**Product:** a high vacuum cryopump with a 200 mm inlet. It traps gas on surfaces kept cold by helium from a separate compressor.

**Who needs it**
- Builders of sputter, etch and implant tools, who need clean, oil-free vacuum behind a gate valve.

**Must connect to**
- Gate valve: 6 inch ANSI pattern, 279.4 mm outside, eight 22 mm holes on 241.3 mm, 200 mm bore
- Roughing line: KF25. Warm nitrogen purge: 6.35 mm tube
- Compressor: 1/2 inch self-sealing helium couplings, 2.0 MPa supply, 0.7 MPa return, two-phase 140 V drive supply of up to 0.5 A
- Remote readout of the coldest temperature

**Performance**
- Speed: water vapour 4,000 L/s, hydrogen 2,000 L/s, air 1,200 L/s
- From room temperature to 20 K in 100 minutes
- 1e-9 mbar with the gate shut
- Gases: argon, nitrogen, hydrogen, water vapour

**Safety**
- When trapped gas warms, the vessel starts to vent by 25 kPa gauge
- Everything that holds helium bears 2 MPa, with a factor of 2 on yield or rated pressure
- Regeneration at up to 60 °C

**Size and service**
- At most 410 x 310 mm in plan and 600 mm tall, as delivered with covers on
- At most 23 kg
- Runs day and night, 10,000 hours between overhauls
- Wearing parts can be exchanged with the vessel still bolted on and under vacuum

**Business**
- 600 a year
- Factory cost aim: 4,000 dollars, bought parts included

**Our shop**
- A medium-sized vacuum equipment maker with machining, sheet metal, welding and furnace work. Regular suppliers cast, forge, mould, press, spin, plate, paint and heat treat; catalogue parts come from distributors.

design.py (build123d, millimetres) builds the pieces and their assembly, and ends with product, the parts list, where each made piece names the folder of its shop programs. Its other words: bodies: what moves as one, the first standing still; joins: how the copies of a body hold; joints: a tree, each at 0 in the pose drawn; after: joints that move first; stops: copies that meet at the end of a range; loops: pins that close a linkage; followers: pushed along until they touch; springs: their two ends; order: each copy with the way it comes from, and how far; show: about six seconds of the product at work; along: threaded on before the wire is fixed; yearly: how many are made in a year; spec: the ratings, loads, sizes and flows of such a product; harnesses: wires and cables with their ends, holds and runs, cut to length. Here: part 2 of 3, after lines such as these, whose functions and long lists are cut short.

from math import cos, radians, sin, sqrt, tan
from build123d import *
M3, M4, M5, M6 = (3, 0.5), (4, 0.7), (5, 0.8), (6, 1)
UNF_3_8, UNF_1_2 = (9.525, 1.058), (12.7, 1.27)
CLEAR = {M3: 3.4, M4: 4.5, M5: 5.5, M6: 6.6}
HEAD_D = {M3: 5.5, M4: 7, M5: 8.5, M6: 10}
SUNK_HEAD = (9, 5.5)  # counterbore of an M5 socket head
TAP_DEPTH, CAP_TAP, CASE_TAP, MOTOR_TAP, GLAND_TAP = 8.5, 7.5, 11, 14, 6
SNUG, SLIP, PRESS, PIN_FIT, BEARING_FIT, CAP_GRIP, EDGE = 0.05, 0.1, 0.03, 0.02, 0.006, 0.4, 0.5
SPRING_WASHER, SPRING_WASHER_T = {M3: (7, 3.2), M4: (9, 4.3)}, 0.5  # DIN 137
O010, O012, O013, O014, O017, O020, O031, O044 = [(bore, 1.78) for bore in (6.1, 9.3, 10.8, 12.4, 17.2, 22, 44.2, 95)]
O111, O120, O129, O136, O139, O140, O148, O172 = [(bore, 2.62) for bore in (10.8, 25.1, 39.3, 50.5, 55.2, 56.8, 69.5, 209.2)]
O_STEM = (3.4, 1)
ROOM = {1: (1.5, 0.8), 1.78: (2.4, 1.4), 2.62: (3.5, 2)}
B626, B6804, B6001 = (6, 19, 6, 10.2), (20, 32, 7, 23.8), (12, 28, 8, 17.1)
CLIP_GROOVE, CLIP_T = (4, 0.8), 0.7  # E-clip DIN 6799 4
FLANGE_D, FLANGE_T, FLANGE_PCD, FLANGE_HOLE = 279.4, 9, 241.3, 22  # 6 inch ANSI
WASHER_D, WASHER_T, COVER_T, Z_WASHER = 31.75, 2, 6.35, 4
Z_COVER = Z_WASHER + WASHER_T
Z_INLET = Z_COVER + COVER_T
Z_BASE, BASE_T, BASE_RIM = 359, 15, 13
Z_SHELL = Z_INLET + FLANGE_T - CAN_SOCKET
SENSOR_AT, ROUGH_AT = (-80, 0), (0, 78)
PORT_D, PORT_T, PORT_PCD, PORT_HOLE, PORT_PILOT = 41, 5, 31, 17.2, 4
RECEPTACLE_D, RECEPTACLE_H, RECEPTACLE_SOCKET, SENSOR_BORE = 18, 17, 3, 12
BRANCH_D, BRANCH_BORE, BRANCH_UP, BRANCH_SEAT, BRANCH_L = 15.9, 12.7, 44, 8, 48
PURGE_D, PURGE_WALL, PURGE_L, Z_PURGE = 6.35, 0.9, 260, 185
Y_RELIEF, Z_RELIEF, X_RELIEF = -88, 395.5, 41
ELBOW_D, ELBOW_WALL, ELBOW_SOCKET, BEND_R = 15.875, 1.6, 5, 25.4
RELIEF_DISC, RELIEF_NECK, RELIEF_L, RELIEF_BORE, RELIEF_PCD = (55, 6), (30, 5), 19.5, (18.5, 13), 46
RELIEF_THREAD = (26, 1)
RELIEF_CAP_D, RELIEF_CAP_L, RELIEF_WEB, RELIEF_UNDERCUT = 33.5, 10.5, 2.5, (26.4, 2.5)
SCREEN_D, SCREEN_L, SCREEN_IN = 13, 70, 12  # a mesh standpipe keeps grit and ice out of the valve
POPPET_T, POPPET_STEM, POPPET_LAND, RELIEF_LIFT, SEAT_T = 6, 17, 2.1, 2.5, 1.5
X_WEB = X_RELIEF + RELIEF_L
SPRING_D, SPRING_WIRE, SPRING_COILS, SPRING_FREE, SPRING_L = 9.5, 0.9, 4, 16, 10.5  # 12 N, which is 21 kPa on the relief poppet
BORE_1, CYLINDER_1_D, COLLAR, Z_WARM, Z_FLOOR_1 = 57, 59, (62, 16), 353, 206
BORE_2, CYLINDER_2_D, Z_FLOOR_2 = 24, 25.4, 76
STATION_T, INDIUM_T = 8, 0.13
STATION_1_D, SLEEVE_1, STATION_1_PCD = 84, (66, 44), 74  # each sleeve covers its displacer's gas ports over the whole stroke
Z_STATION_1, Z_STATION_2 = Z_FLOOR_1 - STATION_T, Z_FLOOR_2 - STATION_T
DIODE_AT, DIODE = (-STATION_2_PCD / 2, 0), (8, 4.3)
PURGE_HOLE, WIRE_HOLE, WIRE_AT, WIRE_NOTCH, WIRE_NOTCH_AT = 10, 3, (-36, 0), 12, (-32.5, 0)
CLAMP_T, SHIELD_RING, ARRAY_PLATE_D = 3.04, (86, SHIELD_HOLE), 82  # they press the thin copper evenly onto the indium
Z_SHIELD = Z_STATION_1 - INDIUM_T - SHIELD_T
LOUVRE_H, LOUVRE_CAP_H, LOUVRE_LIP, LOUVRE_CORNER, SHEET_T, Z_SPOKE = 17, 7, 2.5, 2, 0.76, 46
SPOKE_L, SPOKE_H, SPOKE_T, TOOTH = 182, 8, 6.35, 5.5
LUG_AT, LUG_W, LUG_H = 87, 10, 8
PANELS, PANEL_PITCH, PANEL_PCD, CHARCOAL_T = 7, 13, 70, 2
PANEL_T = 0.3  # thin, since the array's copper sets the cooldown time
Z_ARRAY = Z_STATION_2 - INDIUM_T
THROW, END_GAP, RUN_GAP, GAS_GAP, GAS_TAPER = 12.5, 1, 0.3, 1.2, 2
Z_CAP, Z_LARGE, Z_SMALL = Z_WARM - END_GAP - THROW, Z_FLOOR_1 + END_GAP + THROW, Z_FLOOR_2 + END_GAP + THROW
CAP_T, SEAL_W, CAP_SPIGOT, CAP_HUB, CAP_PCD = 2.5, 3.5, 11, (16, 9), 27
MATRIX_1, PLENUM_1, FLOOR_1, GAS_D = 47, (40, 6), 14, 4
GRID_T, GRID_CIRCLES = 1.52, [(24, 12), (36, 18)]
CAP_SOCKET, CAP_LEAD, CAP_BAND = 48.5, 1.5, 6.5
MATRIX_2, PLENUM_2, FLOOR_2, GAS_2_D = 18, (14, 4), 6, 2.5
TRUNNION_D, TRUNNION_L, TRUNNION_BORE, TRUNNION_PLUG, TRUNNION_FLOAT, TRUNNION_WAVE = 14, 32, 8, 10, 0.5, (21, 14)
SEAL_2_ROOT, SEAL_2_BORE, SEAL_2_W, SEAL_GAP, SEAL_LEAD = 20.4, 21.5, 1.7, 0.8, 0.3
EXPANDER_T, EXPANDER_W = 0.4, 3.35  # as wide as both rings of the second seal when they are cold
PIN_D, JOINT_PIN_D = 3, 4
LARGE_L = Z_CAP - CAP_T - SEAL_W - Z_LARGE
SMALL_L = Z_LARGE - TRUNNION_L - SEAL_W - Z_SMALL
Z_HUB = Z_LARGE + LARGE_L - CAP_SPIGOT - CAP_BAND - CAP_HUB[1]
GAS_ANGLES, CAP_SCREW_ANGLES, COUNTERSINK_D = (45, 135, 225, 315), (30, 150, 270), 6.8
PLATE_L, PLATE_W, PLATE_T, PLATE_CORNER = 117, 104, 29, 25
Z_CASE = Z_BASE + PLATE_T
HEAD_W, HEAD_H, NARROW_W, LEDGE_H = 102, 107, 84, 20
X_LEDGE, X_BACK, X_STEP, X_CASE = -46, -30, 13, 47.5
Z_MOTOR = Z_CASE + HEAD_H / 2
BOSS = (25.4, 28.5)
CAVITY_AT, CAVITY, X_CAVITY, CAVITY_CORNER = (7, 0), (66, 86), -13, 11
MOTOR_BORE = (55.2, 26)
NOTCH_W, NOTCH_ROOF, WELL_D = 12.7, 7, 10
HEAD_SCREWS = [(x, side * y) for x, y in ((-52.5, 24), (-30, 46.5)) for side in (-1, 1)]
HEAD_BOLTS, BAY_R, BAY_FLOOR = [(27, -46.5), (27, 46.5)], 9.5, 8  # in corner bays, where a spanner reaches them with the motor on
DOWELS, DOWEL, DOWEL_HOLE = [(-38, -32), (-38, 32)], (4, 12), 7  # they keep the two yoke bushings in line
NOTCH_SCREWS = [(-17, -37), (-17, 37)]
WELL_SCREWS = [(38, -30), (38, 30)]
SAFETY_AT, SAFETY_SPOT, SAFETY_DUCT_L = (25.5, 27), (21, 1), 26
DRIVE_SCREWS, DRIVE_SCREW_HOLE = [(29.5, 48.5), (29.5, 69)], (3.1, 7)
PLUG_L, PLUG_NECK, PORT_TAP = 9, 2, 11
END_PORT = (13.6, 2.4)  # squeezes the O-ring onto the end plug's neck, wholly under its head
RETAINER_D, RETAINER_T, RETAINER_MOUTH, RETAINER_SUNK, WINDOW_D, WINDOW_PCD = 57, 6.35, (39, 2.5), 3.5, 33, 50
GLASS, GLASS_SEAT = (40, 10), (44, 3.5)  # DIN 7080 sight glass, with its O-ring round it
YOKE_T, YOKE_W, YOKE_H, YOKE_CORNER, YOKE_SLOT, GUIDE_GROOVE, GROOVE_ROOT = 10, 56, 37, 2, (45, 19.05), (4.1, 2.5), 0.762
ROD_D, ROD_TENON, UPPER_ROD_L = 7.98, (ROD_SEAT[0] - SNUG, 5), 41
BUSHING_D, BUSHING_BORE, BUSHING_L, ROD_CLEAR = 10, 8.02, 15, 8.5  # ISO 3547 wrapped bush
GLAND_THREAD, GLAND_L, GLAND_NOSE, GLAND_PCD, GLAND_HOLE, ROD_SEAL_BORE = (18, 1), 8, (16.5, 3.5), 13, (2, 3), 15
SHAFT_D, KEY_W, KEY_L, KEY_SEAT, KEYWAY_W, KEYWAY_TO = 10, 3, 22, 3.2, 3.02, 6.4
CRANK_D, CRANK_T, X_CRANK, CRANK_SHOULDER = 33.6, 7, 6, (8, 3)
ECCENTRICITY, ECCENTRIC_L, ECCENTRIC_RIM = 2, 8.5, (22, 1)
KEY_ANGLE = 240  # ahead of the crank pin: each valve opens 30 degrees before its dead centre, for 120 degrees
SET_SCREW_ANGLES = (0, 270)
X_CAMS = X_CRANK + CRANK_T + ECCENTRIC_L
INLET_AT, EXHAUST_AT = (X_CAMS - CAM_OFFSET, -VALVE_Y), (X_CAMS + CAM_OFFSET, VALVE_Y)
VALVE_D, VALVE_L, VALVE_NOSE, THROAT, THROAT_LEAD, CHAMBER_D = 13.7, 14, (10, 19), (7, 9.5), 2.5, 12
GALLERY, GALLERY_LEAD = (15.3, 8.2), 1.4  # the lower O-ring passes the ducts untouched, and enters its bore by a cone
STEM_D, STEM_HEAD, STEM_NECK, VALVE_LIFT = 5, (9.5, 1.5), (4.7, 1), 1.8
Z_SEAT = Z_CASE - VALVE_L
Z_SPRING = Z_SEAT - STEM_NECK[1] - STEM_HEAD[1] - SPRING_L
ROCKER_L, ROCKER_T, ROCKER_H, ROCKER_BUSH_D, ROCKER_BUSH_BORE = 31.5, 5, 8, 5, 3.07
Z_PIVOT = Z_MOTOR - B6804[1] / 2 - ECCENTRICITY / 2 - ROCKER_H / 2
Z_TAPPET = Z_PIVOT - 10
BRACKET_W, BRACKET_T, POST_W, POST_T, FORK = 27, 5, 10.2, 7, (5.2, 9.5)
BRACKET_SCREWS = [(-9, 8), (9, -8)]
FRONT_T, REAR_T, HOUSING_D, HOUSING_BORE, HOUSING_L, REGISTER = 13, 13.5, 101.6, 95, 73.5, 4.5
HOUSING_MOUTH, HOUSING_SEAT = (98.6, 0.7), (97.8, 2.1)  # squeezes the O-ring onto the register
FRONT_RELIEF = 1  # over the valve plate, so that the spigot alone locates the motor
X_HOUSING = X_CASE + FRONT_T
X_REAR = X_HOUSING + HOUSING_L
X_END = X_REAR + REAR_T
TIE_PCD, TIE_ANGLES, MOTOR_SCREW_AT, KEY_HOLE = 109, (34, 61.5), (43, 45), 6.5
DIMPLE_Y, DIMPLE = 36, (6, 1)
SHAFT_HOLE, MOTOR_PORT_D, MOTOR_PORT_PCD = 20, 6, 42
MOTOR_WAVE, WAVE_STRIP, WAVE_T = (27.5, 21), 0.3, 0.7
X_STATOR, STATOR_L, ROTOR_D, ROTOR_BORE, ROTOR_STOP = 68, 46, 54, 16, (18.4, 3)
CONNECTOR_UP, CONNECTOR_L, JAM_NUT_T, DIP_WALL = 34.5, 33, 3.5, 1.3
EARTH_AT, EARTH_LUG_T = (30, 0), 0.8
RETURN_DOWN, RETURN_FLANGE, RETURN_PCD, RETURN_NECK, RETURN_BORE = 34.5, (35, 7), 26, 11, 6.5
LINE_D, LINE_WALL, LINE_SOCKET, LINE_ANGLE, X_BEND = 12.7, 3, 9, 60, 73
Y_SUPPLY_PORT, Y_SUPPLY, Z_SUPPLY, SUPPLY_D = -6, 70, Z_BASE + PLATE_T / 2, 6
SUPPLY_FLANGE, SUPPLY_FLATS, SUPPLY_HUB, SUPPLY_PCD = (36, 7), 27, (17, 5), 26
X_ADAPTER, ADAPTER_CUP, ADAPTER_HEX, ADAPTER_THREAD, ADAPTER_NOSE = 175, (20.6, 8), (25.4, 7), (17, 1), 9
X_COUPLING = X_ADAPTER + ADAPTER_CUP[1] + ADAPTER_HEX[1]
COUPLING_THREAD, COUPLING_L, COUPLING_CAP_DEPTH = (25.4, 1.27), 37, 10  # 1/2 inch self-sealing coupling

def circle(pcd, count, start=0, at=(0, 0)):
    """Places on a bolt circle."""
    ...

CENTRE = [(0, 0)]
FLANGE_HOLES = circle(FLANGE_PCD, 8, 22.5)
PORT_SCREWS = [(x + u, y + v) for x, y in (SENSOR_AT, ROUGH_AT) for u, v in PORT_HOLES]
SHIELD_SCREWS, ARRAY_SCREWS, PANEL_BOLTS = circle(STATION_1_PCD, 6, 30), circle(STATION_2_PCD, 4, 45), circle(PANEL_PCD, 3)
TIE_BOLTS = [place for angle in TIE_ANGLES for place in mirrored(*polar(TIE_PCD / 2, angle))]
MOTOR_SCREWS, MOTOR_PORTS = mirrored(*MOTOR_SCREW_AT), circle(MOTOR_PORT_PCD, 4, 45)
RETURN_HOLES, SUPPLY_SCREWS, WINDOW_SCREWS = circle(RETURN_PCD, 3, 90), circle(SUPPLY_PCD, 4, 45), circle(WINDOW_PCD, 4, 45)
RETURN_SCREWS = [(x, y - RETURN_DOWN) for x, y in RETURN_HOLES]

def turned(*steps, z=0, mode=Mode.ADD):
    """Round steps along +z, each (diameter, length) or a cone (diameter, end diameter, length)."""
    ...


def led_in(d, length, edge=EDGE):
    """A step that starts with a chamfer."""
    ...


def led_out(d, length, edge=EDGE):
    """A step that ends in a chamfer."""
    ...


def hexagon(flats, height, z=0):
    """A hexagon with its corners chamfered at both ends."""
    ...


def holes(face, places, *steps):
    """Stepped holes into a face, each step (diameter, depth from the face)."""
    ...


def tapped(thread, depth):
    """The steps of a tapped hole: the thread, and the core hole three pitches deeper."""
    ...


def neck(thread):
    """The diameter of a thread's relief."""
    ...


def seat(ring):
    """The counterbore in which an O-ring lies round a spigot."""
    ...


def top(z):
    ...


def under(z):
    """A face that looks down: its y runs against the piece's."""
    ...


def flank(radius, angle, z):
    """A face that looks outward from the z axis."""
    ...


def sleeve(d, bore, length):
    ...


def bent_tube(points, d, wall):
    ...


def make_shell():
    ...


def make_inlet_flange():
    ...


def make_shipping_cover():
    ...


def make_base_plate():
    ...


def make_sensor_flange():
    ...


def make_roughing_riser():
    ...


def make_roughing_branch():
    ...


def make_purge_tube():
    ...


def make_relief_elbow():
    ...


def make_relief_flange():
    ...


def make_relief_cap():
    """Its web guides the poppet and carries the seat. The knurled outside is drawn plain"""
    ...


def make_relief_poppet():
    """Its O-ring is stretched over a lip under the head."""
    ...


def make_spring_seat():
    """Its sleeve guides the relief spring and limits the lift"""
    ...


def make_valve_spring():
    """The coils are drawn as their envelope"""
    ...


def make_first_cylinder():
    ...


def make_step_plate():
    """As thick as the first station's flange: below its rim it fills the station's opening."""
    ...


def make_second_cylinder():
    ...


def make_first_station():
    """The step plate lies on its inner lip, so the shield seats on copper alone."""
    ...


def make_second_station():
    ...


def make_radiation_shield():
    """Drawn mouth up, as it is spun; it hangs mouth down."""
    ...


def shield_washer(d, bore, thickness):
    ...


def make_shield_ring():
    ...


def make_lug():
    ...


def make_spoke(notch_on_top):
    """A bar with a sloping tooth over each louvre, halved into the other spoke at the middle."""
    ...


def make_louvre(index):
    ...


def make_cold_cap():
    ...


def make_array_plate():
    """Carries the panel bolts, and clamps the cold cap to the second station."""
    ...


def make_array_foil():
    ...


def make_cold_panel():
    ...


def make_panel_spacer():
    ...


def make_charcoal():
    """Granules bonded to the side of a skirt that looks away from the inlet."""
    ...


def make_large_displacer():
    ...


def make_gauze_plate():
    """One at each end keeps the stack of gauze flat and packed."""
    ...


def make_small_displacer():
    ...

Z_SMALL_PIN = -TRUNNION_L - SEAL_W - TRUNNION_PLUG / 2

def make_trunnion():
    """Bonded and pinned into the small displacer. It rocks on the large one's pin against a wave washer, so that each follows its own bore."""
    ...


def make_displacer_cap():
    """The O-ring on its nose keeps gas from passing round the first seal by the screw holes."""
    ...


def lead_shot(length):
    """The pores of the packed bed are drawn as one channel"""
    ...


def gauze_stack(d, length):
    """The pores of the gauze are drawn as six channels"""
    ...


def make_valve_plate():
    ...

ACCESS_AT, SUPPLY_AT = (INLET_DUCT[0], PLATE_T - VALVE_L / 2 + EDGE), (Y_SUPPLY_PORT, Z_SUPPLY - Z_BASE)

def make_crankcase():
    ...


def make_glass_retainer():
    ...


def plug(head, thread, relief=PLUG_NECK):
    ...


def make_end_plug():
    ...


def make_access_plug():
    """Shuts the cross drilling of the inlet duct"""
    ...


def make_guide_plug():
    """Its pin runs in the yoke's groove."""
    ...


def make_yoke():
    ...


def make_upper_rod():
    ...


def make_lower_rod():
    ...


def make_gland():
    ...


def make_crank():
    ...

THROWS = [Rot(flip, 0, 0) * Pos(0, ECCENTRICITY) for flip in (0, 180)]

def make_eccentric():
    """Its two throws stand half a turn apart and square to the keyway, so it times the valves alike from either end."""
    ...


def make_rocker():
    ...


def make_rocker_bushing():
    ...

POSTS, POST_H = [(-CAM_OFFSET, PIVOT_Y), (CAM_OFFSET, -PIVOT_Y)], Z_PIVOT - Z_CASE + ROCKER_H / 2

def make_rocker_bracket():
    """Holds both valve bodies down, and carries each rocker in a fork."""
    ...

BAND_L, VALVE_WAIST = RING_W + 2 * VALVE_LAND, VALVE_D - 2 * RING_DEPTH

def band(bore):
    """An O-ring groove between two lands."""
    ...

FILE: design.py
def valve_body(*collar):
    """The throat leads from the seat to the side ports; the stem's guide begins just above them."""
    with BuildPart() as p:
        turned(*band(VALVE_D), (VALVE_WAIST, VALVE_L - 2 * BAND_L), *collar, VALVE_NOSE)
        Hole(STEM_D / 2)
        turned(THROAT, (THROAT[0], STEM_D, THROAT_LEAD), mode=Mode.SUBTRACT)
        holes(flank(VALVE_D / 2, 90, VALVE_L / 2), CENTRE, (GAS_D, VALVE_D))
    return p.part


def make_inlet_valve_body():
    return valve_body(*band(GALLERY[0]))


def make_exhaust_valve_body():
    """Its gallery is open to the crankcase, so neither collar nor stem has a seal."""
    return valve_body((GALLERY[0] - SNUG, BAND_L))


STEM_L, STEM_SEAL_AT, STEM_FIT = Z_TAPPET - Z_SEAT, 28, STEM_D - 0.04


def make_valve_stem():
    width = ROOM[O_STEM[1]][0]
    with BuildPart() as p:
        turned(*led_in(7.2, 2), STEM_HEAD, STEM_NECK, z=-2 - STEM_HEAD[1] - STEM_NECK[1])
        turned((STEM_FIT, STEM_SEAL_AT), (O_STEM[0], width), *led_out(STEM_FIT, STEM_L - STEM_SEAL_AT - width))
    return p.part


def make_seat_disc():
    """The soft face of a valve; it snaps into the neck of the stem."""
    return sleeve(STEM_HEAD[0], *STEM_NECK)


# Motor
def end_plate(thickness, relief=0):
    with Locations((0, relief / 2)):
        Box(HEAD_W, HEAD_H - relief, thickness, align=(Align.CENTER, Align.CENTER, Align.MIN))


def make_front_plate():
    with BuildPart() as p:
        end_plate(FRONT_T, FRONT_RELIEF)
        turned((MOTOR_BORE[0] - SNUG, PORT_PILOT), (HOUSING_BORE - SNUG, FRONT_T + REGISTER), z=-PORT_PILOT)
        holes(top(FRONT_T + REGISTER), CENTRE, B6001[1:3], (SHAFT_HOLE, 2 * FRONT_T))
        holes(top(FRONT_T + REGISTER), MOTOR_PORTS, (MOTOR_PORT_D, 2 * FRONT_T))
        holes(top(FRONT_T), TIE_BOLTS, (M5[0], FRONT_T))
        holes(top(FRONT_T), MOTOR_SCREWS, (CLEAR[M6], FRONT_T))
        holes(flank(HEAD_H / 2, 90, FRONT_T / 2), [(0, -DIMPLE_Y), (0, DIMPLE_Y)], DIMPLE)
    return p.part


def make_rear_plate():
    with BuildPart() as p:
        end_plate(REAR_T)
        turned((HOUSING_BORE - SNUG, REGISTER), z=-REGISTER)
        holes(under(-REGISTER), CENTRE, (B6001[1], B6001[2] + WAVE_T))
        holes(under(-REGISTER), [(0, -CONNECTOR_UP)], seat(O014))
        holes(under(-REGISTER), [EARTH_AT], *tapped(M4, TAP_DEPTH))
        holes(top(REAR_T), [(0, CONNECTOR_UP), (0, -RETURN_DOWN)], (LINE_D + SLIP, REAR_T + REGISTER))
        holes(top(REAR_T), [(0, -RETURN_DOWN)], seat(O014))
        holes(top(REAR_T), RETURN_SCREWS, *tapped(M4, TAP_DEPTH))
        holes(top(REAR_T), TIE_BOLTS, (CLEAR[M5], REAR_T), SUNK_HEAD)
        holes(top(REAR_T), MOTOR_SCREWS, (KEY_HOLE, REAR_T))  # a key reaches the motor screws through these
    return p.part


def make_motor_housing():
    mouth, lead = HOUSING_MOUTH
    with BuildPart() as p:
        turned((HOUSING_D, HOUSING_L))
        turned((mouth, HOUSING_SEAT[0], lead), HOUSING_SEAT, (HOUSING_BORE, HOUSING_L - 2 * (lead + HOUSING_SEAT[1])),
               HOUSING_SEAT, (HOUSING_SEAT[0], mouth, lead), mode=Mode.SUBTRACT)
    return p.part


X_BEARINGS = (X_HOUSING + REGISTER - B6001[2], X_REAR - REGISTER)
SHAFT_NOSE, NOSE_FIT, JOURNAL = CRANK_T + 2 * ECCENTRIC_L, SHAFT_D - 0.02, B6001[0] + BEARING_FIT


def make_motor_shaft():
    """The keyseat runs out at the tip, so that the key bears over the crank's whole thickness."""
    stop = X_STATOR + STATOR_L
    with BuildPart() as p:
        turned(*led_in(NOSE_FIT, SHAFT_NOSE), (B6001[0] - 0.4, X_BEARINGS[0] - X_CRANK - SHAFT_NOSE), (JOURNAL, B6001[2]),
               *led_in(ROTOR_BORE + PRESS, stop - X_BEARINGS[0] - B6001[2]), ROTOR_STOP, (ROTOR_BORE, X_BEARINGS[1] - stop - ROTOR_STOP[1]),
               *led_out(JOURNAL, B6001[2]))
        with BuildSketch(Plane.YZ.offset(KEY_SEAT)):
            SlotCenterPoint((0, KEY_L / 2), (0, KEY_L), KEY_W)
        extrude(amount=KEY_W, mode=Mode.SUBTRACT)
    return p.part


# Helium lines
def make_return_stub():
    length = X_ADAPTER - X_END - RETURN_FLANGE[1]
    with BuildPart() as p:
        turned(*led_in(LINE_D, PORT_PILOT), *led_out(*RETURN_FLANGE), (16, RETURN_NECK, 5), (RETURN_NECK, length - 9), (RETURN_NECK, 15, 3), (15, 1),
               (LINE_D, ADAPTER_CUP[1] - EDGE), z=-PORT_PILOT)
        Hole(RETURN_BORE / 2)
        holes(top(RETURN_FLANGE[1]), RETURN_HOLES, (CLEAR[M4], RETURN_FLANGE[1]))
    return p.part


X_SUPPLY, JOG = PLATE_L / 2 + SUPPLY_FLANGE[1] + SUPPLY_HUB[1] - LINE_SOCKET, Y_SUPPLY - Y_SUPPLY_PORT
KNEE = X_BEND - X_SUPPLY + BEND_R * tan(radians(LINE_ANGLE / 2))
SUPPLY_PATH = [(0, 0, 0), (KNEE, 0, 0), (KNEE + JOG / tan(radians(LINE_ANGLE)), JOG, 0), (X_ADAPTER + ADAPTER_CUP[1] - X_SUPPLY, JOG, 0)]


def make_supply_tube():
    return bent_tube(SUPPLY_PATH, LINE_D, LINE_WALL)


def supply_blank():
    """The O-ring lies round a turned spigot, away from the tube's braze."""
    with BuildPart() as blank:
        turned(*led_in(LINE_D, PORT_PILOT), SUPPLY_FLANGE, SUPPLY_HUB, z=-PORT_PILOT)
        Hole(RETURN_BORE / 2)
        holes(top(SUPPLY_FLANGE[1] + SUPPLY_HUB[1]), CENTRE, (LINE_D + SLIP, LINE_SOCKET))
    return blank.part


def make_supply_flange():
    with BuildPart() as p:
        add(supply_blank())
        Box(SUPPLY_FLATS, SUPPLY_FLATS, SUPPLY_FLATS, mode=Mode.INTERSECT)
        holes(top(SUPPLY_FLANGE[1]), SUPPLY_SCREWS, (CLEAR[M4], SUPPLY_FLANGE[1]))
    return p.part


def make_coupling_adapter():
    with BuildPart() as p:
        turned(*led_in(*ADAPTER_CUP, 1))
        hexagon(*ADAPTER_HEX, z=ADAPTER_CUP[1])
        turned((neck(ADAPTER_THREAD), PLUG_NECK), *led_out(ADAPTER_THREAD[0], ADAPTER_NOSE - PLUG_NECK, 0.8), z=X_COUPLING - X_ADAPTER)
        Hole(RETURN_BORE / 2)
        holes(under(0), CENTRE, (LINE_D + SLIP, ADAPTER_CUP[1]))
    return p.part


# Bought parts
def make_helium_coupling():
    """Drawn open, as the hose holds it; its poppet is left out"""
    with BuildPart() as p:
        turned((24, 7), (COUPLING_THREAD[0], COUPLING_L - 7))
        hexagon(27, 5, z=7)
        Hole(RETURN_BORE / 2)
        holes(under(0), CENTRE, (ADAPTER_THREAD[0], ADAPTER_NOSE + 2), seat(O017))
    return p.part


def make_coupling_cap():
    with BuildPart() as p:
        turned(*led_in(30.5, 6), *led_out(30.5, 7, 1))
        holes(under(0), CENTRE, (COUPLING_THREAD[0], COUPLING_CAP_DEPTH))
        with PolarLocations(15.4, 40):  # knurl
            Box(0.8, 0.8, 30, rotation=(0, 0, 45), mode=Mode.SUBTRACT)
    return p.part


def make_helium_relief_valve():
    with BuildPart() as p:
        plug((15.875, 6), UNF_3_8)
        turned((13.5, 4), *led_out(11.5, 6, 1.5), z=6)
        holes(top(16), CENTRE, (3, 2))
    return p.part


def make_drive_screw():
    """Its flutes, 3.5 across, cut their own way; only what fills the hole is drawn"""
    with BuildPart() as p:
        turned((7.5, 3))
        fillet(p.edges().sort_by(Axis.Z)[-1], 2.9)
        turned((DRIVE_SCREW_HOLE[0], 6), z=-6)
    return p.part


def make_stator():
    with BuildPart() as p:
        turned((HOUSING_BORE - SLIP, STATOR_L))
        Hole(ROTOR_D / 2 + RUN_GAP)
        holes(top(STATOR_L), circle(HOUSING_BORE, 4, 45), (10, STATOR_L))  # helium passes along these flutes
    return p.part


def make_motor_connector():
    with BuildPart() as p:
        turned((20, 2), (UNF_1_2[0], CONNECTOR_L), z=-2)
        holes(top(CONNECTOR_L), CENTRE, (10, 8))
        with Locations(*[(x, y, CONNECTOR_L - 5) for x, y in circle(5, 4)]):
            Cylinder(0.5, 6)
    return p.part


def make_connector_cap():
    with BuildPart() as p:
        turned((UNF_1_2[0] - CAP_GRIP + 2 * DIP_WALL, 16.5))
        fillet(p.edges().sort_by(Axis.Z)[-1], 5.5)
        offset(amount=-DIP_WALL, openings=p.faces().sort_by(Axis.Z)[0])
        turned((3.5, 2, 0.5), z=16.5)
    return p.part


def make_sensor_receptacle():
    with BuildPart() as p:
        turned((RECEPTACLE_D, RECEPTACLE_H + RECEPTACLE_SOCKET), z=-RECEPTACLE_SOCKET)
        holes(top(RECEPTACLE_H), CENTRE, (14, 10))
        with Locations(*[(x, y, RECEPTACLE_H - 7) for x, y in circle(6, 4)]):
            Cylinder(0.5, 6)
    return p.part


def make_sensor_cap():
    with BuildPart() as p:
        turned((20, 11), *led_out(24.5, 1.3), z=-11)
        holes(top(0), CENTRE, (RECEPTACLE_D - CAP_GRIP, 11))
        holes(top(2), circle(27.5, 12), (4, 3))  # grip
    return p.part


def make_relief_screen():
    """The mesh is drawn as rows of holes"""
    with BuildPart() as p:
        turned((SCREEN_D, SCREEN_L), z=-SCREEN_L)
        holes(top(0), CENTRE, (SCREEN_D - 0.8, SCREEN_L - 0.4))
        for angle in (0, 90):
            holes(flank(SCREEN_D / 2, angle, -SCREEN_L), [(z, 0) for z in range(6, 48, 8)], (GAS_D, SCREEN_D))
    return p.part


def make_grommet():
    with BuildPart() as p:
        turned((4.5, 1), (WIRE_HOLE + 2 * SLIP, STATION_T + EDGE), z=-1)
        Hole(1.1)
    return p.part


def make_yoke_bushing():
    with BuildPart() as p:
        turned(*led_in(BUSHING_D + PRESS, BUSHING_L, 0.3))
        Hole(BUSHING_BORE / 2)
    return p.part


def make_first_seal():
    with BuildPart() as p:
        turned(*led_in(BORE_1, SEAL_W, SEAL_LEAD))
        Hole((O136[0] + 4.3) / 2)
    return p.part


def split_ring(d, bore, width):
    with BuildPart() as p:
        add(sleeve(d, bore, width))
        Box(SEAL_GAP, d, 2 * width, align=(Align.CENTER, Align.MIN, Align.CENTER), mode=Mode.SUBTRACT)
    return p.part


def make_second_seal():
    """Split, so that it stays on the bore as it shrinks in the cold. Two lie with their gaps opposite, each covering the other's."""
    return split_ring(BORE_2, SEAL_2_BORE, SEAL_2_W)


def make_seal_expander():
    """A spring band that presses both rings outward, and shuts their gaps from behind."""
    return split_ring(SEAL_2_BORE + SLIP, SEAL_2_BORE + SLIP - 2 * EXPANDER_T, EXPANDER_W)


def make_rod_seal():
    return sleeve(O111[0] + 0.1, ROD_D, SEAL_W)


def wave_washer(d, bore):
    """Its waves are drawn as one bow"""
    reach = (d + EDGE) / 2
    with BuildPart() as p:
        with BuildSketch(Plane.XZ):
            with BuildLine():
                ThreePointArc((-reach, SLIP), (0, WAVE_T + SNUG), (reach, SLIP))
            trace(line_width=WAVE_STRIP)
        extrude(amount=reach, both=True)
        add(sleeve(d, bore, 2), mode=Mode.INTERSECT)
    return p.part


def make_key():
    with BuildPart() as p:
        Box(KEY_W, KEY_W, KEY_L, align=(Align.MIN, Align.CENTER, Align.MIN))
    return p.part


def make_sight_glass():
    with BuildPart() as p:
        turned(*led_in(GLASS[0], GLASS[1] / 2), *led_out(GLASS[0], GLASS[1] / 2))
    return p.part


def make_e_clip():
    with BuildPart() as p:
        add(sleeve(9, CLIP_GROOVE[0], CLIP_T))
        Box(9, 3.3, 2, align=(Align.MIN, Align.CENTER, Align.CENTER), mode=Mode.SUBTRACT)
    return p.part


def socket(flats, z, depth):
    with BuildSketch(top(z)) as key:
        RegularPolygon(flats / 2, 6, major_radius=False)
    extrude(key.sketch, -depth, mode=Mode.SUBTRACT)


def cap_screw(thread, length):
    d = thread[0]
    with BuildPart() as p:
        turned((d, length), *led_out(HEAD_D[thread], d, d / 10), z=-length)
        socket(0.8 * d, d, 0.55 * d)
    return p.part


def flush_screw(length):
    with BuildPart() as p:
        turned((M3[0], length - 1.86), (M3[0], 6.72, 1.86), z=-length)
        socket(2, 0, 1.3)
    return p.part


def set_screw(length):
    with BuildPart() as p:
        turned(*led_in(M4[0], length), z=-length)
        socket(2, 0, 2)
    return p.part


def hex_bolt(thread, length, flats, height):
    with BuildPart() as p:
        hexagon(flats, height)
        turned((thread[0], length), z=-length)
    return p.part


def nut(thread, flats, height):
    with BuildPart() as p:
        hexagon(flats, height)
        Hole(thread[0] / 2)
    return p.part


def dowel(d, length):
    with BuildPart() as p:
        turned(*led_in(d, length / 2, d / 10), *led_out(d, length / 2, d / 10))
    return p.part


def o_ring(ring):
    with BuildPart() as p:
        Torus(sum(ring) / 2, ring[1] / 2)
    return p.part


def ball_row(bearing, mode):
    _, _, width, shoulder = bearing
    turned((shoulder, width / 3), (shoulder + 0.6, width / 3), (shoulder, width / 3), mode=mode)


def inner_ring(bearing):
    with BuildPart() as p:
        ball_row(bearing, Mode.ADD)
        Hole(bearing[0] / 2)
    return p.part


def outer_ring(bearing):
    with BuildPart() as p:
        turned(bearing[1:3])
        ball_row(bearing, Mode.SUBTRACT)
    return p.part


# Places: a piece's z points along +x (right), -y (front) or -z (down)
def right(x, y=0, z=Z_MOTOR):
    return Plane((x, y, z), (0, 1, 0), (1, 0, 0)).location


def front(x, y, z):
    return Pos(x, y, z) * Rot(90, 0, 0)


def down(x, y, z):
    return Pos(x, y, z) * Rot(180, 0, 0)


def keyed(x):
    return right(x) * Rot(0, 0, KEY_ANGLE)


def seated(ring):
    """From a face to the middle of the O-ring that lies in it."""
    return Pos(0, 0, -seat(ring)[1] / 2)


def each(places, piece):
    return [place * piece for place in places]


Z_RETURN = Z_MOTOR - RETURN_DOWN
CAMS = [keyed(X_CAMS) * throw for throw in THROWS]
PIVOTS = [(X_CAMS + x, y, Z_PIVOT) for x, y in POSTS]

if __name__ == "__main__":
    cover_bolts, valves = FLANGE_HOLES[::2], [INLET_AT, EXHAUST_AT]
    tiers = [Z_ARRAY + k * PANEL_PITCH for k in range(PANELS + 1)]
    relief = right(X_WEB, Y_RELIEF, Z_RELIEF)
    rockers = [right(*PIVOTS[0]) * Rot(0, 180, 0), right(*PIVOTS[1])]
    cam_bearings = [cam * Pos(0, 0, -ECCENTRIC_RIM[1] - B6804[2]) for cam in CAMS]
    end_port = Pos(0, 0, Z_CASE + HEAD_H + BOSS[1]) * Rot(0, 0, 25)
    guide_port = front(0, -NARROW_W / 2, Z_MOTOR)
    access_port = front(ACCESS_AT[0], -PLATE_W / 2, Z_BASE + ACCESS_AT[1])
    safety_port = front(SAFETY_AT[0], SAFETY_SPOT[1] - HEAD_W / 2, Z_CASE + SAFETY_AT[1])
    window = flank(-X_BACK - RETAINER_SUNK, 180, Z_MOTOR).location
    supply_port, return_port = right(PLATE_L / 2, Y_SUPPLY_PORT, Z_SUPPLY), right(X_END, 0, Z_RETURN)
    connector = right(X_REAR - REGISTER, 0, Z_MOTOR + CONNECTOR_UP)
    earth = right(X_REAR - REGISTER - EARTH_LUG_T, EARTH_AT[0]) * Rot(180, 0, 0)
    shield_seats, panel_seats = [down(x, y, Z_SHIELD - CLAMP_T) for x, y in SHIELD_SCREWS], [Pos(x, y, tiers[-1]) for x, y in PANEL_BOLTS]
    z_plate, lugs = Z_ARRAY - PANEL_T - CLAMP_T, [Rot(0, 0, angle) * Pos(LUG_AT, 0, Z_SPOKE + SPOKE_H) for angle in range(0, 360, 90)]
    array_seats, louvre_seats = [down(x, y, z_plate) for x, y in ARRAY_SCREWS], [down(x, y, Z_SPOKE) for x, y in circle(2 * LUG_AT, 4)]
    on_washer = Pos(0, 0, SPRING_WASHER_T)
    lines = [(Y_SUPPLY, Z_SUPPLY), (0, Z_RETURN)]
    flip = Rot(180, 0, 0)
    z_seal, z_gauze, z_shot = Z_LARGE + LARGE_L, Z_LARGE + FLOOR_1 + PLENUM_1[1], Z_SMALL + FLOOR_2 + PLENUM_2[1]
    assembly = Compound(children=[
        Pos(0, 0, Z_BASE) * make_base_plate(),  # Base plate-1
        Pos(0, 0, Z_SHELL) * Rot(0, 0, 90) * make_shell(),  # Shell-1
        Pos(0, 0, Z_INLET) * make_inlet_flange(),  # Inlet flange-1
        down(0, 0, Z_INLET) * seated(O172) * o_ring(O172),  # Inlet O-ring-1
        Pos(0, 0, Z_COVER) * make_shipping_cover(),  # Shipping cover-1
        *each([Pos(x, y, z) for z in (Z_WASHER, Z_INLET + FLANGE_T) for x, y in cover_bolts], sleeve(WASHER_D, CLEAR[M6], WASHER_T)),  # Cover washer
        *each([down(x, y, Z_WASHER) for x, y in cover_bolts], hex_bolt(M6, 35, 10, 4)),  # Cover bolt
        *each([Pos(x, y, Z_INLET + FLANGE_T + WASHER_T) for x, y in cover_bolts], nut(M6, 10, 5.2)),  # Cover nut
        Pos(*SENSOR_AT, Z_BASE) * make_sensor_flange(),  # Sensor flange-1
        Pos(*SENSOR_AT, Z_BASE + PORT_T) * make_sensor_receptacle(),  # Sensor receptacle-1
        Pos(*SENSOR_AT, Z_BASE + PORT_T + RECEPTACLE_H) * make_sensor_cap(),  # Sensor cap-1
        Pos(*ROUGH_AT, Z_BASE) * make_roughing_riser(),  # Roughing riser-1
        Pos(0, ROUGH_AT[1] + BRANCH_SEAT, Z_BASE + BRANCH_UP) * Rot(-90, 0, 0) * make_roughing_branch(),  # Roughing branch-1
        Pos(*ROUGH_AT, Z_PURGE) * make_purge_tube(),  # Purge tube-1
        *each([Pos(x, y, Z_BASE) * seated(O017) for x, y in (SENSOR_AT, ROUGH_AT)], o_ring(O017)),  # Port O-ring
        *each([Pos(x, y, Z_BASE + PORT_T) for x, y in PORT_SCREWS], cap_screw(M4, 12)),  # Port screw
        Pos(0, Y_RELIEF, Z_BASE - BASE_T) * make_relief_elbow(),  # Relief elbow-1
        Pos(0, Y_RELIEF, Z_BASE - BASE_T + SCREEN_IN) * make_relief_screen(),  # Relief screen-1
        relief * Pos(0, 0, -RELIEF_L) * make_relief_flange(),  # Relief flange-1
        relief * seated(O020) * o_ring(O020),  # Neck O-ring-1
        relief * make_relief_cap(),  # Relief cap-1
        relief * Pos(0, 0, RELIEF_WEB) * make_relief_poppet(),  # Relief poppet-1
        relief * Pos(0, 0, RELIEF_WEB + POPPET_LAND / 2) * o_ring(O120),  # Poppet O-ring-1
        relief * Pos(0, 0, -SPRING_L - SEAT_T) * make_spring_seat(),  # Spring seat-1
        *each([relief * Pos(0, 0, -SPRING_L - SEAT_T - CLIP_T), right(-B626[2] / 2 - CLIP_T, THROW)], make_e_clip()),  # E-clip
        Pos(0, 0, Z_FLOOR_1) * make_first_cylinder(),  # First cylinder-1
        Pos(0, 0, Z_FLOOR_1) * make_step_plate(),  # Step plate-1
        Pos(0, 0, Z_STATION_1) * make_first_station(),  # First station-1
        Pos(*WIRE_AT, Z_STATION_1) * make_grommet(),  # Grommet-1
        Pos(0, 0, Z_FLOOR_2) * make_second_cylinder(),  # Second cylinder-1
        Pos(0, 0, Z_STATION_2) * make_second_station(),  # Second station-1
        Pos(0, 0, Z_STATION_1 - INDIUM_T) * shield_washer(STATION_1_D, 2 * STATION_1_PCD - STATION_1_D, INDIUM_T),  # Shield foil-1
        Pos(0, 0, Z_ARRAY) * make_array_foil(),  # Array foil-1
        Pos(*DIODE_AT, Z_FLOOR_2) * sleeve(DIODE[0], 3.2, DIODE[1]),  # Diode-1
        Pos(*DIODE_AT, Z_FLOOR_2 + DIODE[1]) * cap_screw(M3, 10),  # Diode screw-1
        down(0, 0, Z_SHIELD) * make_radiation_shield(),  # Radiation shield-1
        Pos(0, 0, Z_SHIELD - CLAMP_T) * make_shield_ring(),  # Shield ring-1
        *each(shield_seats, on_washer * cap_screw(M4, 12)),  # Shield screw
        *each(lugs, Pos(0, 0, INDIUM_T) * make_lug()),  # Lug
        *each(lugs, sleeve(*SPRING_WASHER[M3], INDIUM_T)),  # Louvre foil
        front(0, 0, Z_SPOKE) * make_spoke(True),  # Lower spoke-1
        Rot(0, 0, 90) * front(0, 0, Z_SPOKE) * make_spoke(False),  # Upper spoke-1
        Pos(0, 0, Z_SPOKE - LOUVRE_CAP_H) * make_louvre(0),  # Louvre cap-1
        Pos(0, 0, Z_SPOKE - LOUVRE_H) * make_louvre(1),  # Louvre A-1
        Pos(0, 0, Z_SPOKE - LOUVRE_H) * make_louvre(2),  # Louvre B-1
        Pos(0, 0, Z_SPOKE - LOUVRE_H) * make_louvre(3),  # Louvre C-1
        Pos(0, 0, Z_SPOKE - LOUVRE_H) * make_louvre(4),  # Louvre D-1
        Pos(0, 0, Z_SPOKE - LOUVRE_H) * make_louvre(5),  # Louvre E-1
        *each(louvre_seats, on_washer * cap_screw(M3, 16)),  # Louvre screw
        Pos(0, 0, z_plate) * make_array_plate(),  # Array plate-1
        Pos(0, 0, Z_ARRAY) * make_cold_cap(),  # Cold cap-1
        *each([Pos(0, 0, z) for z in tiers[1:]], make_cold_panel()),  # Cold panel
        *each([Pos(0, 0, z) for z in tiers], make_charcoal()),  # Charcoal
        *each([Pos(x, y, z) for z in tiers[:-1] for x, y in PANEL_BOLTS], make_panel_spacer()),  # Panel spacer
        *each([down(x, y, z_plate) for x, y in PANEL_BOLTS], cap_screw(M4, 100)),  # Panel bolt
        *each(panel_seats, on_washer * nut(M4, 7, 3.2)),  # Panel nut
        *each(array_seats, on_washer * cap_screw(M3, 12)),  # Array screw
        *each([*shield_seats, *panel_seats, earth], sleeve(*SPRING_WASHER[M4], SPRING_WASHER_T)),  # Large spring washer
        *each(array_seats + louvre_seats, sleeve(*SPRING_WASHER[M3], SPRING_WASHER_T)),  # Small spring washer
        Pos(0, 0, Z_LARGE) * make_large_displacer(),  # Large displacer-1
        Pos(0, 0, z_gauze + GRID_T) * gauze_stack(MATRIX_1 + SLIP, Z_HUB - z_gauze - 2 * GRID_T),  # Gauze stack-1
        *each([Pos(0, 0, z_gauze), Pos(0, 0, Z_HUB - GRID_T)], make_gauze_plate()),  # Gauze plate
        Pos(0, 0, Z_SMALL) * make_small_displacer(),  # Small displacer-1
        Pos(0, 0, z_shot) * lead_shot(Z_SMALL + SMALL_L - TRUNNION_PLUG - z_shot),  # Lead shot-1
        Pos(0, 0, Z_LARGE) * make_trunnion(),  # Trunnion-1
        Pos(0, 0, Z_LARGE - WAVE_T) * wave_washer(*TRUNNION_WAVE),  # Trunnion washer-1
        front(0, 25, Z_LARGE + FLOOR_1 / 2) * dowel(JOINT_PIN_D, 50),  # Large pin-1
        right(-11, 0, Z_LARGE + Z_SMALL_PIN) * dowel(PIN_D, 22),  # Small pin-1
        *each([Pos(0, 0, Z_SMALL + SMALL_L + k * SEAL_2_W) * Rot(0, 0, 180 * k) for k in range(2)], make_second_seal()),  # Second seal
        Pos(0, 0, Z_SMALL + SMALL_L) * Rot(0, 0, 90) * make_seal_expander(),  # Seal expander-1
        Pos(0, 0, Z_HUB) * make_displacer_cap(),  # Displacer cap-1
        Pos(0, 0, Z_HUB + CAP_HUB[1] + CAP_BAND / 2) * o_ring(O031),  # Cap O-ring-1
        Pos(0, 0, z_seal) * make_first_seal(),  # First seal-1
        Pos(0, 0, z_seal + SEAL_W / 2) * o_ring(O136),  # Expander O-ring-1
        *each([flank((BORE_1 - RUN_GAP) / 2 - EDGE - 0.04, a, z_seal - CAP_SPIGOT / 2).location for a in CAP_SCREW_ANGLES], flush_screw(10)),  # Cap screw
        front(0, 8, Z_HUB + CAP_HUB[1] / 2) * dowel(PIN_D, 16),  # Rod pin-1
        Pos(0, 0, Z_BASE) * make_valve_plate(),  # Valve plate-1
        Pos(0, 0, Z_BASE) * seated(O140) * o_ring(O140),  # Cylinder O-ring-1
        *each([Pos(x, y, Z_CASE - SUNK_HEAD[1]) for x, y in HEAD_SCREWS], cap_screw(M5, 30)),  # Head screw
        *each([Pos(x, y, Z_BASE + BAY_FLOOR) for x, y in HEAD_BOLTS], hex_bolt(M5, 14, 8, 3.5)),  # Head bolt
        *each([Pos(x, y, Z_CASE - DOWEL[1] / 2) for x, y in DOWELS], dowel(*DOWEL)),  # Crankcase dowel
        Pos(0, 0, Z_CASE) * make_crankcase(),  # Crankcase-1
        Pos(*CAVITY_AT, Z_CASE) * seated(O148) * o_ring(O148),  # Crankcase O-ring-1
        *each([down(x, y, Z_CASE - NOTCH_ROOF) for x, y in NOTCH_SCREWS + WELL_SCREWS], cap_screw(M5, 16)),  # Crankcase screw
        window * flip * make_sight_glass(),  # Sight glass-1
        window * Pos(0, 0, -GLASS_SEAT[1] / 2) * o_ring(O129),  # Glass O-ring-1
        window * make_glass_retainer(),  # Glass retainer-1

        *each([window * Pos(x, y, RETAINER_T) for x, y in WINDOW_SCREWS], cap_screw(M3, 12)),  # Retainer screw
        end_port * make_end_plug(),  # End plug-1
        end_port * Pos(0, 0, -END_PORT[1] / 2) * o_ring(O013),  # End O-ring-1
        guide_port * make_guide_plug(),  # Guide plug-1
        access_port * make_access_plug(),  # Access plug-1
        safety_port * make_helium_relief_valve(),  # Helium relief valve-1
        access_port * seated(O010) * o_ring(O010),  # Access O-ring-1
        *each([port * seated(O012) for port in (guide_port, safety_port)], o_ring(O012)),  # Plug O-ring
        *each([port * seated(O014) for port in (supply_port, return_port, connector * flip)], o_ring(O014)),  # Line O-ring
        *each([front(x, -HEAD_W / 2, Z_CASE + z) for x, z in DRIVE_SCREWS], make_drive_screw()),  # Drive screw
        Pos(0, 0, Z_MOTOR) * make_yoke(),  # Yoke-1
        Pos(0, 0, Z_MOTOR + YOKE_H / 2) * make_upper_rod(),  # Upper rod-1
        down(0, 0, Z_MOTOR - YOKE_H / 2) * make_lower_rod(),  # Lower rod-1
        *each([Pos(0, 0, Z_CASE - BUSHING_L), down(0, 0, Z_CASE + CAVITY[1] + BUSHING_L)], make_yoke_bushing()),  # Yoke bushing
        Pos(0, 0, Z_WARM + GLAND_L) * make_rod_seal(),  # Rod seal-1
        Pos(0, 0, Z_WARM + GLAND_L + SEAL_W / 2) * o_ring(O111),  # Rod O-ring-1
        Pos(0, 0, Z_WARM) * make_gland(),  # Gland-1
        Pos(*INLET_AT, Z_SEAT) * make_inlet_valve_body(),  # Inlet valve body-1
        Pos(*EXHAUST_AT, Z_SEAT) * make_exhaust_valve_body(),  # Exhaust valve body-1
        *each([Pos(x, y, Z_SEAT + BAND_L / 2) for x, y in valves], o_ring(O013)),  # Valve O-ring
        Pos(*INLET_AT, Z_CASE - BAND_L / 2) * o_ring(O014),  # Gallery O-ring-1
        *each([Pos(x, y, Z_SEAT) for x, y in valves], make_valve_stem()),  # Valve stem
        *each([Pos(x, y, Z_SEAT - STEM_NECK[1]) for x, y in valves], make_seat_disc()),  # Seat disc
        Pos(*INLET_AT, Z_SEAT + STEM_SEAL_AT + ROOM[O_STEM[1]][0] / 2) * o_ring(O_STEM),  # Stem O-ring-1
        *each([*[Pos(x, y, Z_SPRING) for x, y in valves], relief * Pos(0, 0, -SPRING_L)], make_valve_spring()),  # Valve spring
        Pos(X_CAMS, 0, Z_CASE) * make_rocker_bracket(),  # Rocker bracket-1
        *each([Pos(X_CAMS + x, y, Z_CASE + BRACKET_T) for x, y in BRACKET_SCREWS], cap_screw(M4, 12)),  # Bracket screw
        *each(rockers, make_rocker()),  # Rocker
        *each([rocker * Pos(0, 0, -ROCKER_T / 2) for rocker in rockers], make_rocker_bushing()),  # Rocker bushing
        *each([rocker * Pos(0, 0, -5) for rocker in rockers], dowel(PIN_D, 10)),  # Rocker pin
        *each([down(x, y, Z_TAPPET + 2) for x, y in valves], hex_bolt(M3, 10, 5.5, 2)),  # Adjusting bolt
        *each([down(x, y, Z_PIVOT - ROCKER_H / 2) for x, y in valves], nut(M3, 5.5, 2.4)),  # Lock nut
        keyed(X_CRANK) * make_motor_shaft(),  # Motor shaft-1
        keyed(X_CRANK) * Pos(KEY_SEAT, 0) * make_key(),  # Key-1
        keyed(X_CRANK) * make_crank(),  # Crank-1
        *each([keyed(X_CRANK) * flank(r + 10, a, CRANK_T / 2).location for r, a in zip((KEY_SEAT + KEY_W, SHAFT_D / 2), SET_SCREW_ANGLES)], set_screw(10)),  # Set screw
        keyed(X_CAMS) * make_eccentric(),  # Eccentric-1
        *each(cam_bearings, inner_ring(B6804)),  # Valve bearing inner
        *each(cam_bearings, outer_ring(B6804)),  # Valve bearing outer
        right(-B626[2] / 2, THROW) * inner_ring(B626),  # Drive bearing inner-1
        right(-B626[2] / 2, THROW) * outer_ring(B626),  # Drive bearing outer-1
        right(X_CASE) * make_front_plate(),  # Front plate-1
        right(X_CASE) * seated(O139) * o_ring(O139),  # Motor O-ring-1
        *each([right(X_HOUSING) * Pos(*at) for at in MOTOR_SCREWS], cap_screw(M6, 25)),  # Motor screw
        right(X_HOUSING) * make_motor_housing(),  # Motor housing-1
        *each([end * Pos(0, 0, HOUSING_MOUTH[1] + HOUSING_SEAT[1] / 2) for end in (right(X_HOUSING), right(X_REAR) * flip)], o_ring(O044)),  # Housing O-ring
        right(X_REAR) * make_rear_plate(),  # Rear plate-1
        *each([right(X_END - SUNK_HEAD[1]) * Pos(*at) for at in TIE_BOLTS], cap_screw(M5, 90)),  # Tie bolt
        right(X_STATOR) * make_stator(),  # Stator-1
        right(X_STATOR) * sleeve(ROTOR_D, ROTOR_BORE, STATOR_L),  # Rotor-1
        *each([right(x) for x in X_BEARINGS], inner_ring(B6001)),  # Motor bearing inner
        *each([right(x) for x in X_BEARINGS], outer_ring(B6001)),  # Motor bearing outer
        right(X_BEARINGS[1] + B6001[2]) * wave_washer(*MOTOR_WAVE),  # Wave washer-1
        connector * make_motor_connector(),  # Motor connector-1
        earth * on_washer * cap_screw(M4, 8),  # Earth screw-1
        right(X_END, 0, Z_MOTOR + CONNECTOR_UP) * nut(UNF_1_2, 17.5, JAM_NUT_T),  # Jam nut-1
        right(X_END + JAM_NUT_T, 0, Z_MOTOR + CONNECTOR_UP) * make_connector_cap(),  # Connector cap-1
        return_port * make_return_stub(),  # Return stub-1
        *each([return_port * Pos(x, y, RETURN_FLANGE[1]) for x, y in RETURN_HOLES], cap_screw(M4, 14)),  # Return screw
        supply_port * make_supply_flange(),  # Supply flange-1
        *each([supply_port * Pos(x, y, SUPPLY_FLANGE[1]) for x, y in SUPPLY_SCREWS], cap_screw(M4, 14)),  # Supply screw
        Pos(X_SUPPLY, Y_SUPPLY_PORT, Z_SUPPLY) * make_supply_tube(),  # Supply tube-1
        *each([right(X_ADAPTER, *line) for line in lines], make_coupling_adapter()),  # Coupling adapter
        *each([right(X_COUPLING, *line) * flip * seated(O017) for line in lines], o_ring(O017)),  # Coupling O-ring
        *each([right(X_COUPLING, *line) for line in lines], make_helium_coupling()),  # Helium coupling
        *each([right(X_COUPLING + COUPLING_L - COUPLING_CAP_DEPTH, *line) for line in lines], make_coupling_cap()),  # Coupling cap
    ])

STAINLESS, ALUMINIUM, COPPER, BRONZE = "stainless steel 304", "aluminium 6061-T6", "copper OFHC", "phosphor bronze"
HARD_STAINLESS, ALLOY_STEEL, PHENOLIC = "stainless steel 420", "alloy steel 42CrMo4", "phenolic laminate"
OLIVE, BROWN, RED = "#62684c paint", "#8a4a2a plastic", "#d81e14 plastic"
ABOVE, BELOW, RIGHT, LEFT, FRONT, BEHIND = (0, 0, 1), (0, 0, -1), (1, 0, 0), (-1, 0, 0), (0, -1, 0), (0, 1, 0)
LOUVRES = ["Louvre cap", *[f"Louvre {letter}" for letter in "ABCDE"]]


def made(material, finish, *names, **more):
    return {name: {"folder": name.lower().replace(" ", "_"), "material": material, "finish": finish, **more} for name in names}


def bought(what, material, finish, **more):
    return {"bought": what, "material": material, "finish": finish, **more}


def threads(thread, male, z0, z1):
    return [{"male": male, "d": thread[0], "pitch": thread[1], "from": [0, 0, z0], "to": [0, 0, z1]}]


def port_thread(thread, mouth, way, depth=PORT_TAP):
    return {"male": False, "d": thread[0], "pitch": thread[1], "from": mouth, "to": tuple(Vector(mouth) + depth * Vector(way))}


def copies(name, last, first=1):
    return [f"{name}-{k}" for k in range(first, last + 1)]


def put(names, way=None, travel=0):
    return {"put": [names] if isinstance(names, str) else names, **({"from": way, "travel": travel} if way else {})}


def group(name, *steps):
    return {"group": name, "steps": steps}


def joint(name, kind, on, at, axis, **more):
    return {"name": name, "type": kind, "on": on, "moves": name, "at": at, "axis": axis, **more}


product = {
    "name": "High vacuum cryopump",
    "yearly": 600,
    "pieces": {
        **made(STAINLESS, "stainless steel", "Base plate", "Shell", "Inlet flange", "Sensor flange", "Roughing riser", "Roughing branch", "Purge tube",
               "Relief elbow", "Relief poppet", "Spring seat", "Valve spring", "First cylinder", "Step plate", "Second cylinder",
               "Return stub", "Supply flange", "Supply tube", "Shield ring", "Gauze plate", "Glass retainer"),
        **made(STAINLESS, "stainless steel", "Relief flange", threads=threads(RELIEF_THREAD, True, 13, 18)),
        **made(STAINLESS, "stainless steel", "Relief cap", threads=threads(RELIEF_THREAD, False, RELIEF_WEB - RELIEF_CAP_L, -RELIEF_UNDERCUT[1])),
        **made(STAINLESS, "stainless steel", "Coupling adapter", threads=threads(ADAPTER_THREAD, True, 17, 24)),
        **made(STAINLESS, OLIVE, "End plug", threads=threads(UNF_1_2, True, -END_PORT[1], -PLUG_L)),
        **made(STAINLESS, OLIVE, "Guide plug", threads=threads(UNF_3_8, True, -PLUG_NECK, -PLUG_L)),
        **made(STAINLESS, OLIVE, "Access plug", threads=threads(M6, True, -PLUG_NECK, -PLUG_L)),
        **made(ALUMINIUM, "aluminium", "Shipping cover", "Displacer cap", "Rocker bracket"),
        **made(ALUMINIUM, OLIVE, "Front plate", "Rear plate", "Motor housing"),
        **made(ALUMINIUM, OLIVE, "Valve plate", threads=[port_thread(GLAND_THREAD, (0, 0, Z_WARM - Z_BASE), ABOVE, GLAND_TAP),
                                                         port_thread(M6, (ACCESS_AT[0], -PLATE_W / 2, ACCESS_AT[1]), BEHIND)]),
        **made(ALUMINIUM, OLIVE, "Crankcase", threads=[port_thread(UNF_1_2, (0, 0, HEAD_H + BOSS[1]), BELOW),
                                                       port_thread(UNF_3_8, (0, -NARROW_W / 2, HEAD_H / 2), BEHIND)]),
        **made(COPPER, "copper", "First station", "Second station", "Panel spacer"),
        **made(COPPER, "nickel", "Lug", "Lower spoke", "Upper spoke", *LOUVRES, "Cold cap", "Cold panel", "Array plate"),
        **made(COPPER, "nickel", "Radiation shield", inside="blackened steel"),
        **made(PHENOLIC, BROWN, "Large displacer", "Small displacer", "Trunnion"),
        **made("PCTFE", "white plastic", "Seat disc", flexible=True),
        **made(HARD_STAINLESS, "stainless steel", "Yoke", "Upper rod", "Lower rod", "Valve stem"),
        **made(BRONZE, "bronze", "Rocker bushing", "Inlet valve body", "Exhaust valve body"),
        **made(BRONZE, "bronze", "Gland", threads=threads(GLAND_THREAD, True, 0, GLAND_L - GLAND_NOSE[1])),
        **made(ALLOY_STEEL, "steel", "Motor shaft", "Crank", "Eccentric", "Rocker"),
        **{f"{name} O-ring": bought(f"ORING {bore}x{cord}", "rubber FKM", "black rubber")
           for name, (bore, cord) in dict(Inlet=O172, Port=O017, Neck=O020, Poppet=O120).items()},
        **{f"{name} O-ring": bought(f"ORING {bore}x{cord}", "rubber NBR", "black rubber")
           for name, (bore, cord) in dict(Expander=O136, Cylinder=O140, Crankcase=O148, Access=O010, Plug=O012, Line=O014, Rod=O111, Valve=O013,
                                          Stem=O_STEM, Motor=O139, Housing=O044, Coupling=O017, End=O013, Cap=O031, Gallery=O014, Glass=O129).items()},
        **{name: bought(what, STAINLESS, "stainless steel") for name, what in {
            "Port screw": "ISO4762 M4x12", "Diode screw": "ISO4762 M3x10", "Shield screw": "ISO4762 M4x12", "Louvre screw": "ISO4762 M3x16",
            "Panel bolt": "ISO4762 M4x100", "Panel nut": "ISO4032 M4", "Array screw": "ISO4762 M3x12", "Cap screw": "ISO10642 M3x10 with locking patch",
            "Return screw": "ISO4762 M4x14", "Supply screw": "ISO4762 M4x14", "Small pin": "ISO2338 3x22", "Large pin": "ISO2338 4x50",
            "Retainer screw": "ISO4762 M3x12", "E-clip": "DIN6799 4",
            "Earth screw": "ISO4762 M4x8", "Large spring washer": "DIN137 M4", "Small spring washer": "DIN137 M3"}.items()},
        **{name: {"bought": what, "finish": OLIVE} for name, what in {
            "Head screw": "ISO4762 M5x30", "Crankcase screw": "ISO4762 M5x16", "Motor screw": "ISO4762 M6x25", "Tie bolt": "ISO4762 M5x90",
            "Head bolt": "ISO4017 M5x14"}.items()},
        **{name: {"bought": what} for name, what in {
            "Crankcase dowel": "ISO2338 4x12", "Rod pin": "ISO2338 3x16", "Rocker pin": "ISO2338 3x10", "Adjusting bolt": "ISO4017 M3x10", "Lock nut": "ISO4032 M3",
            "Bracket screw": "ISO4762 M4x12 with locking patch", "Set screw": "ISO4026 M4x10 with locking patch"}.items()},
        **{f"{name} bearing {ring}": {"bought": f"BEARING {size}"}
           for name, size in dict(Drive=626, Valve=6804, Motor=6001).items() for ring in ("inner", "outer")},
        "Cover bolt": {"bought": "ISO4017 M6x35", "finish": "zinc steel"},
        "Cover nut": {"bought": "ISO4032 M6", "finish": "zinc steel"},
        "Cover washer": bought("fender washer 6.6 x 31.75 x 2", "steel", "zinc steel"),
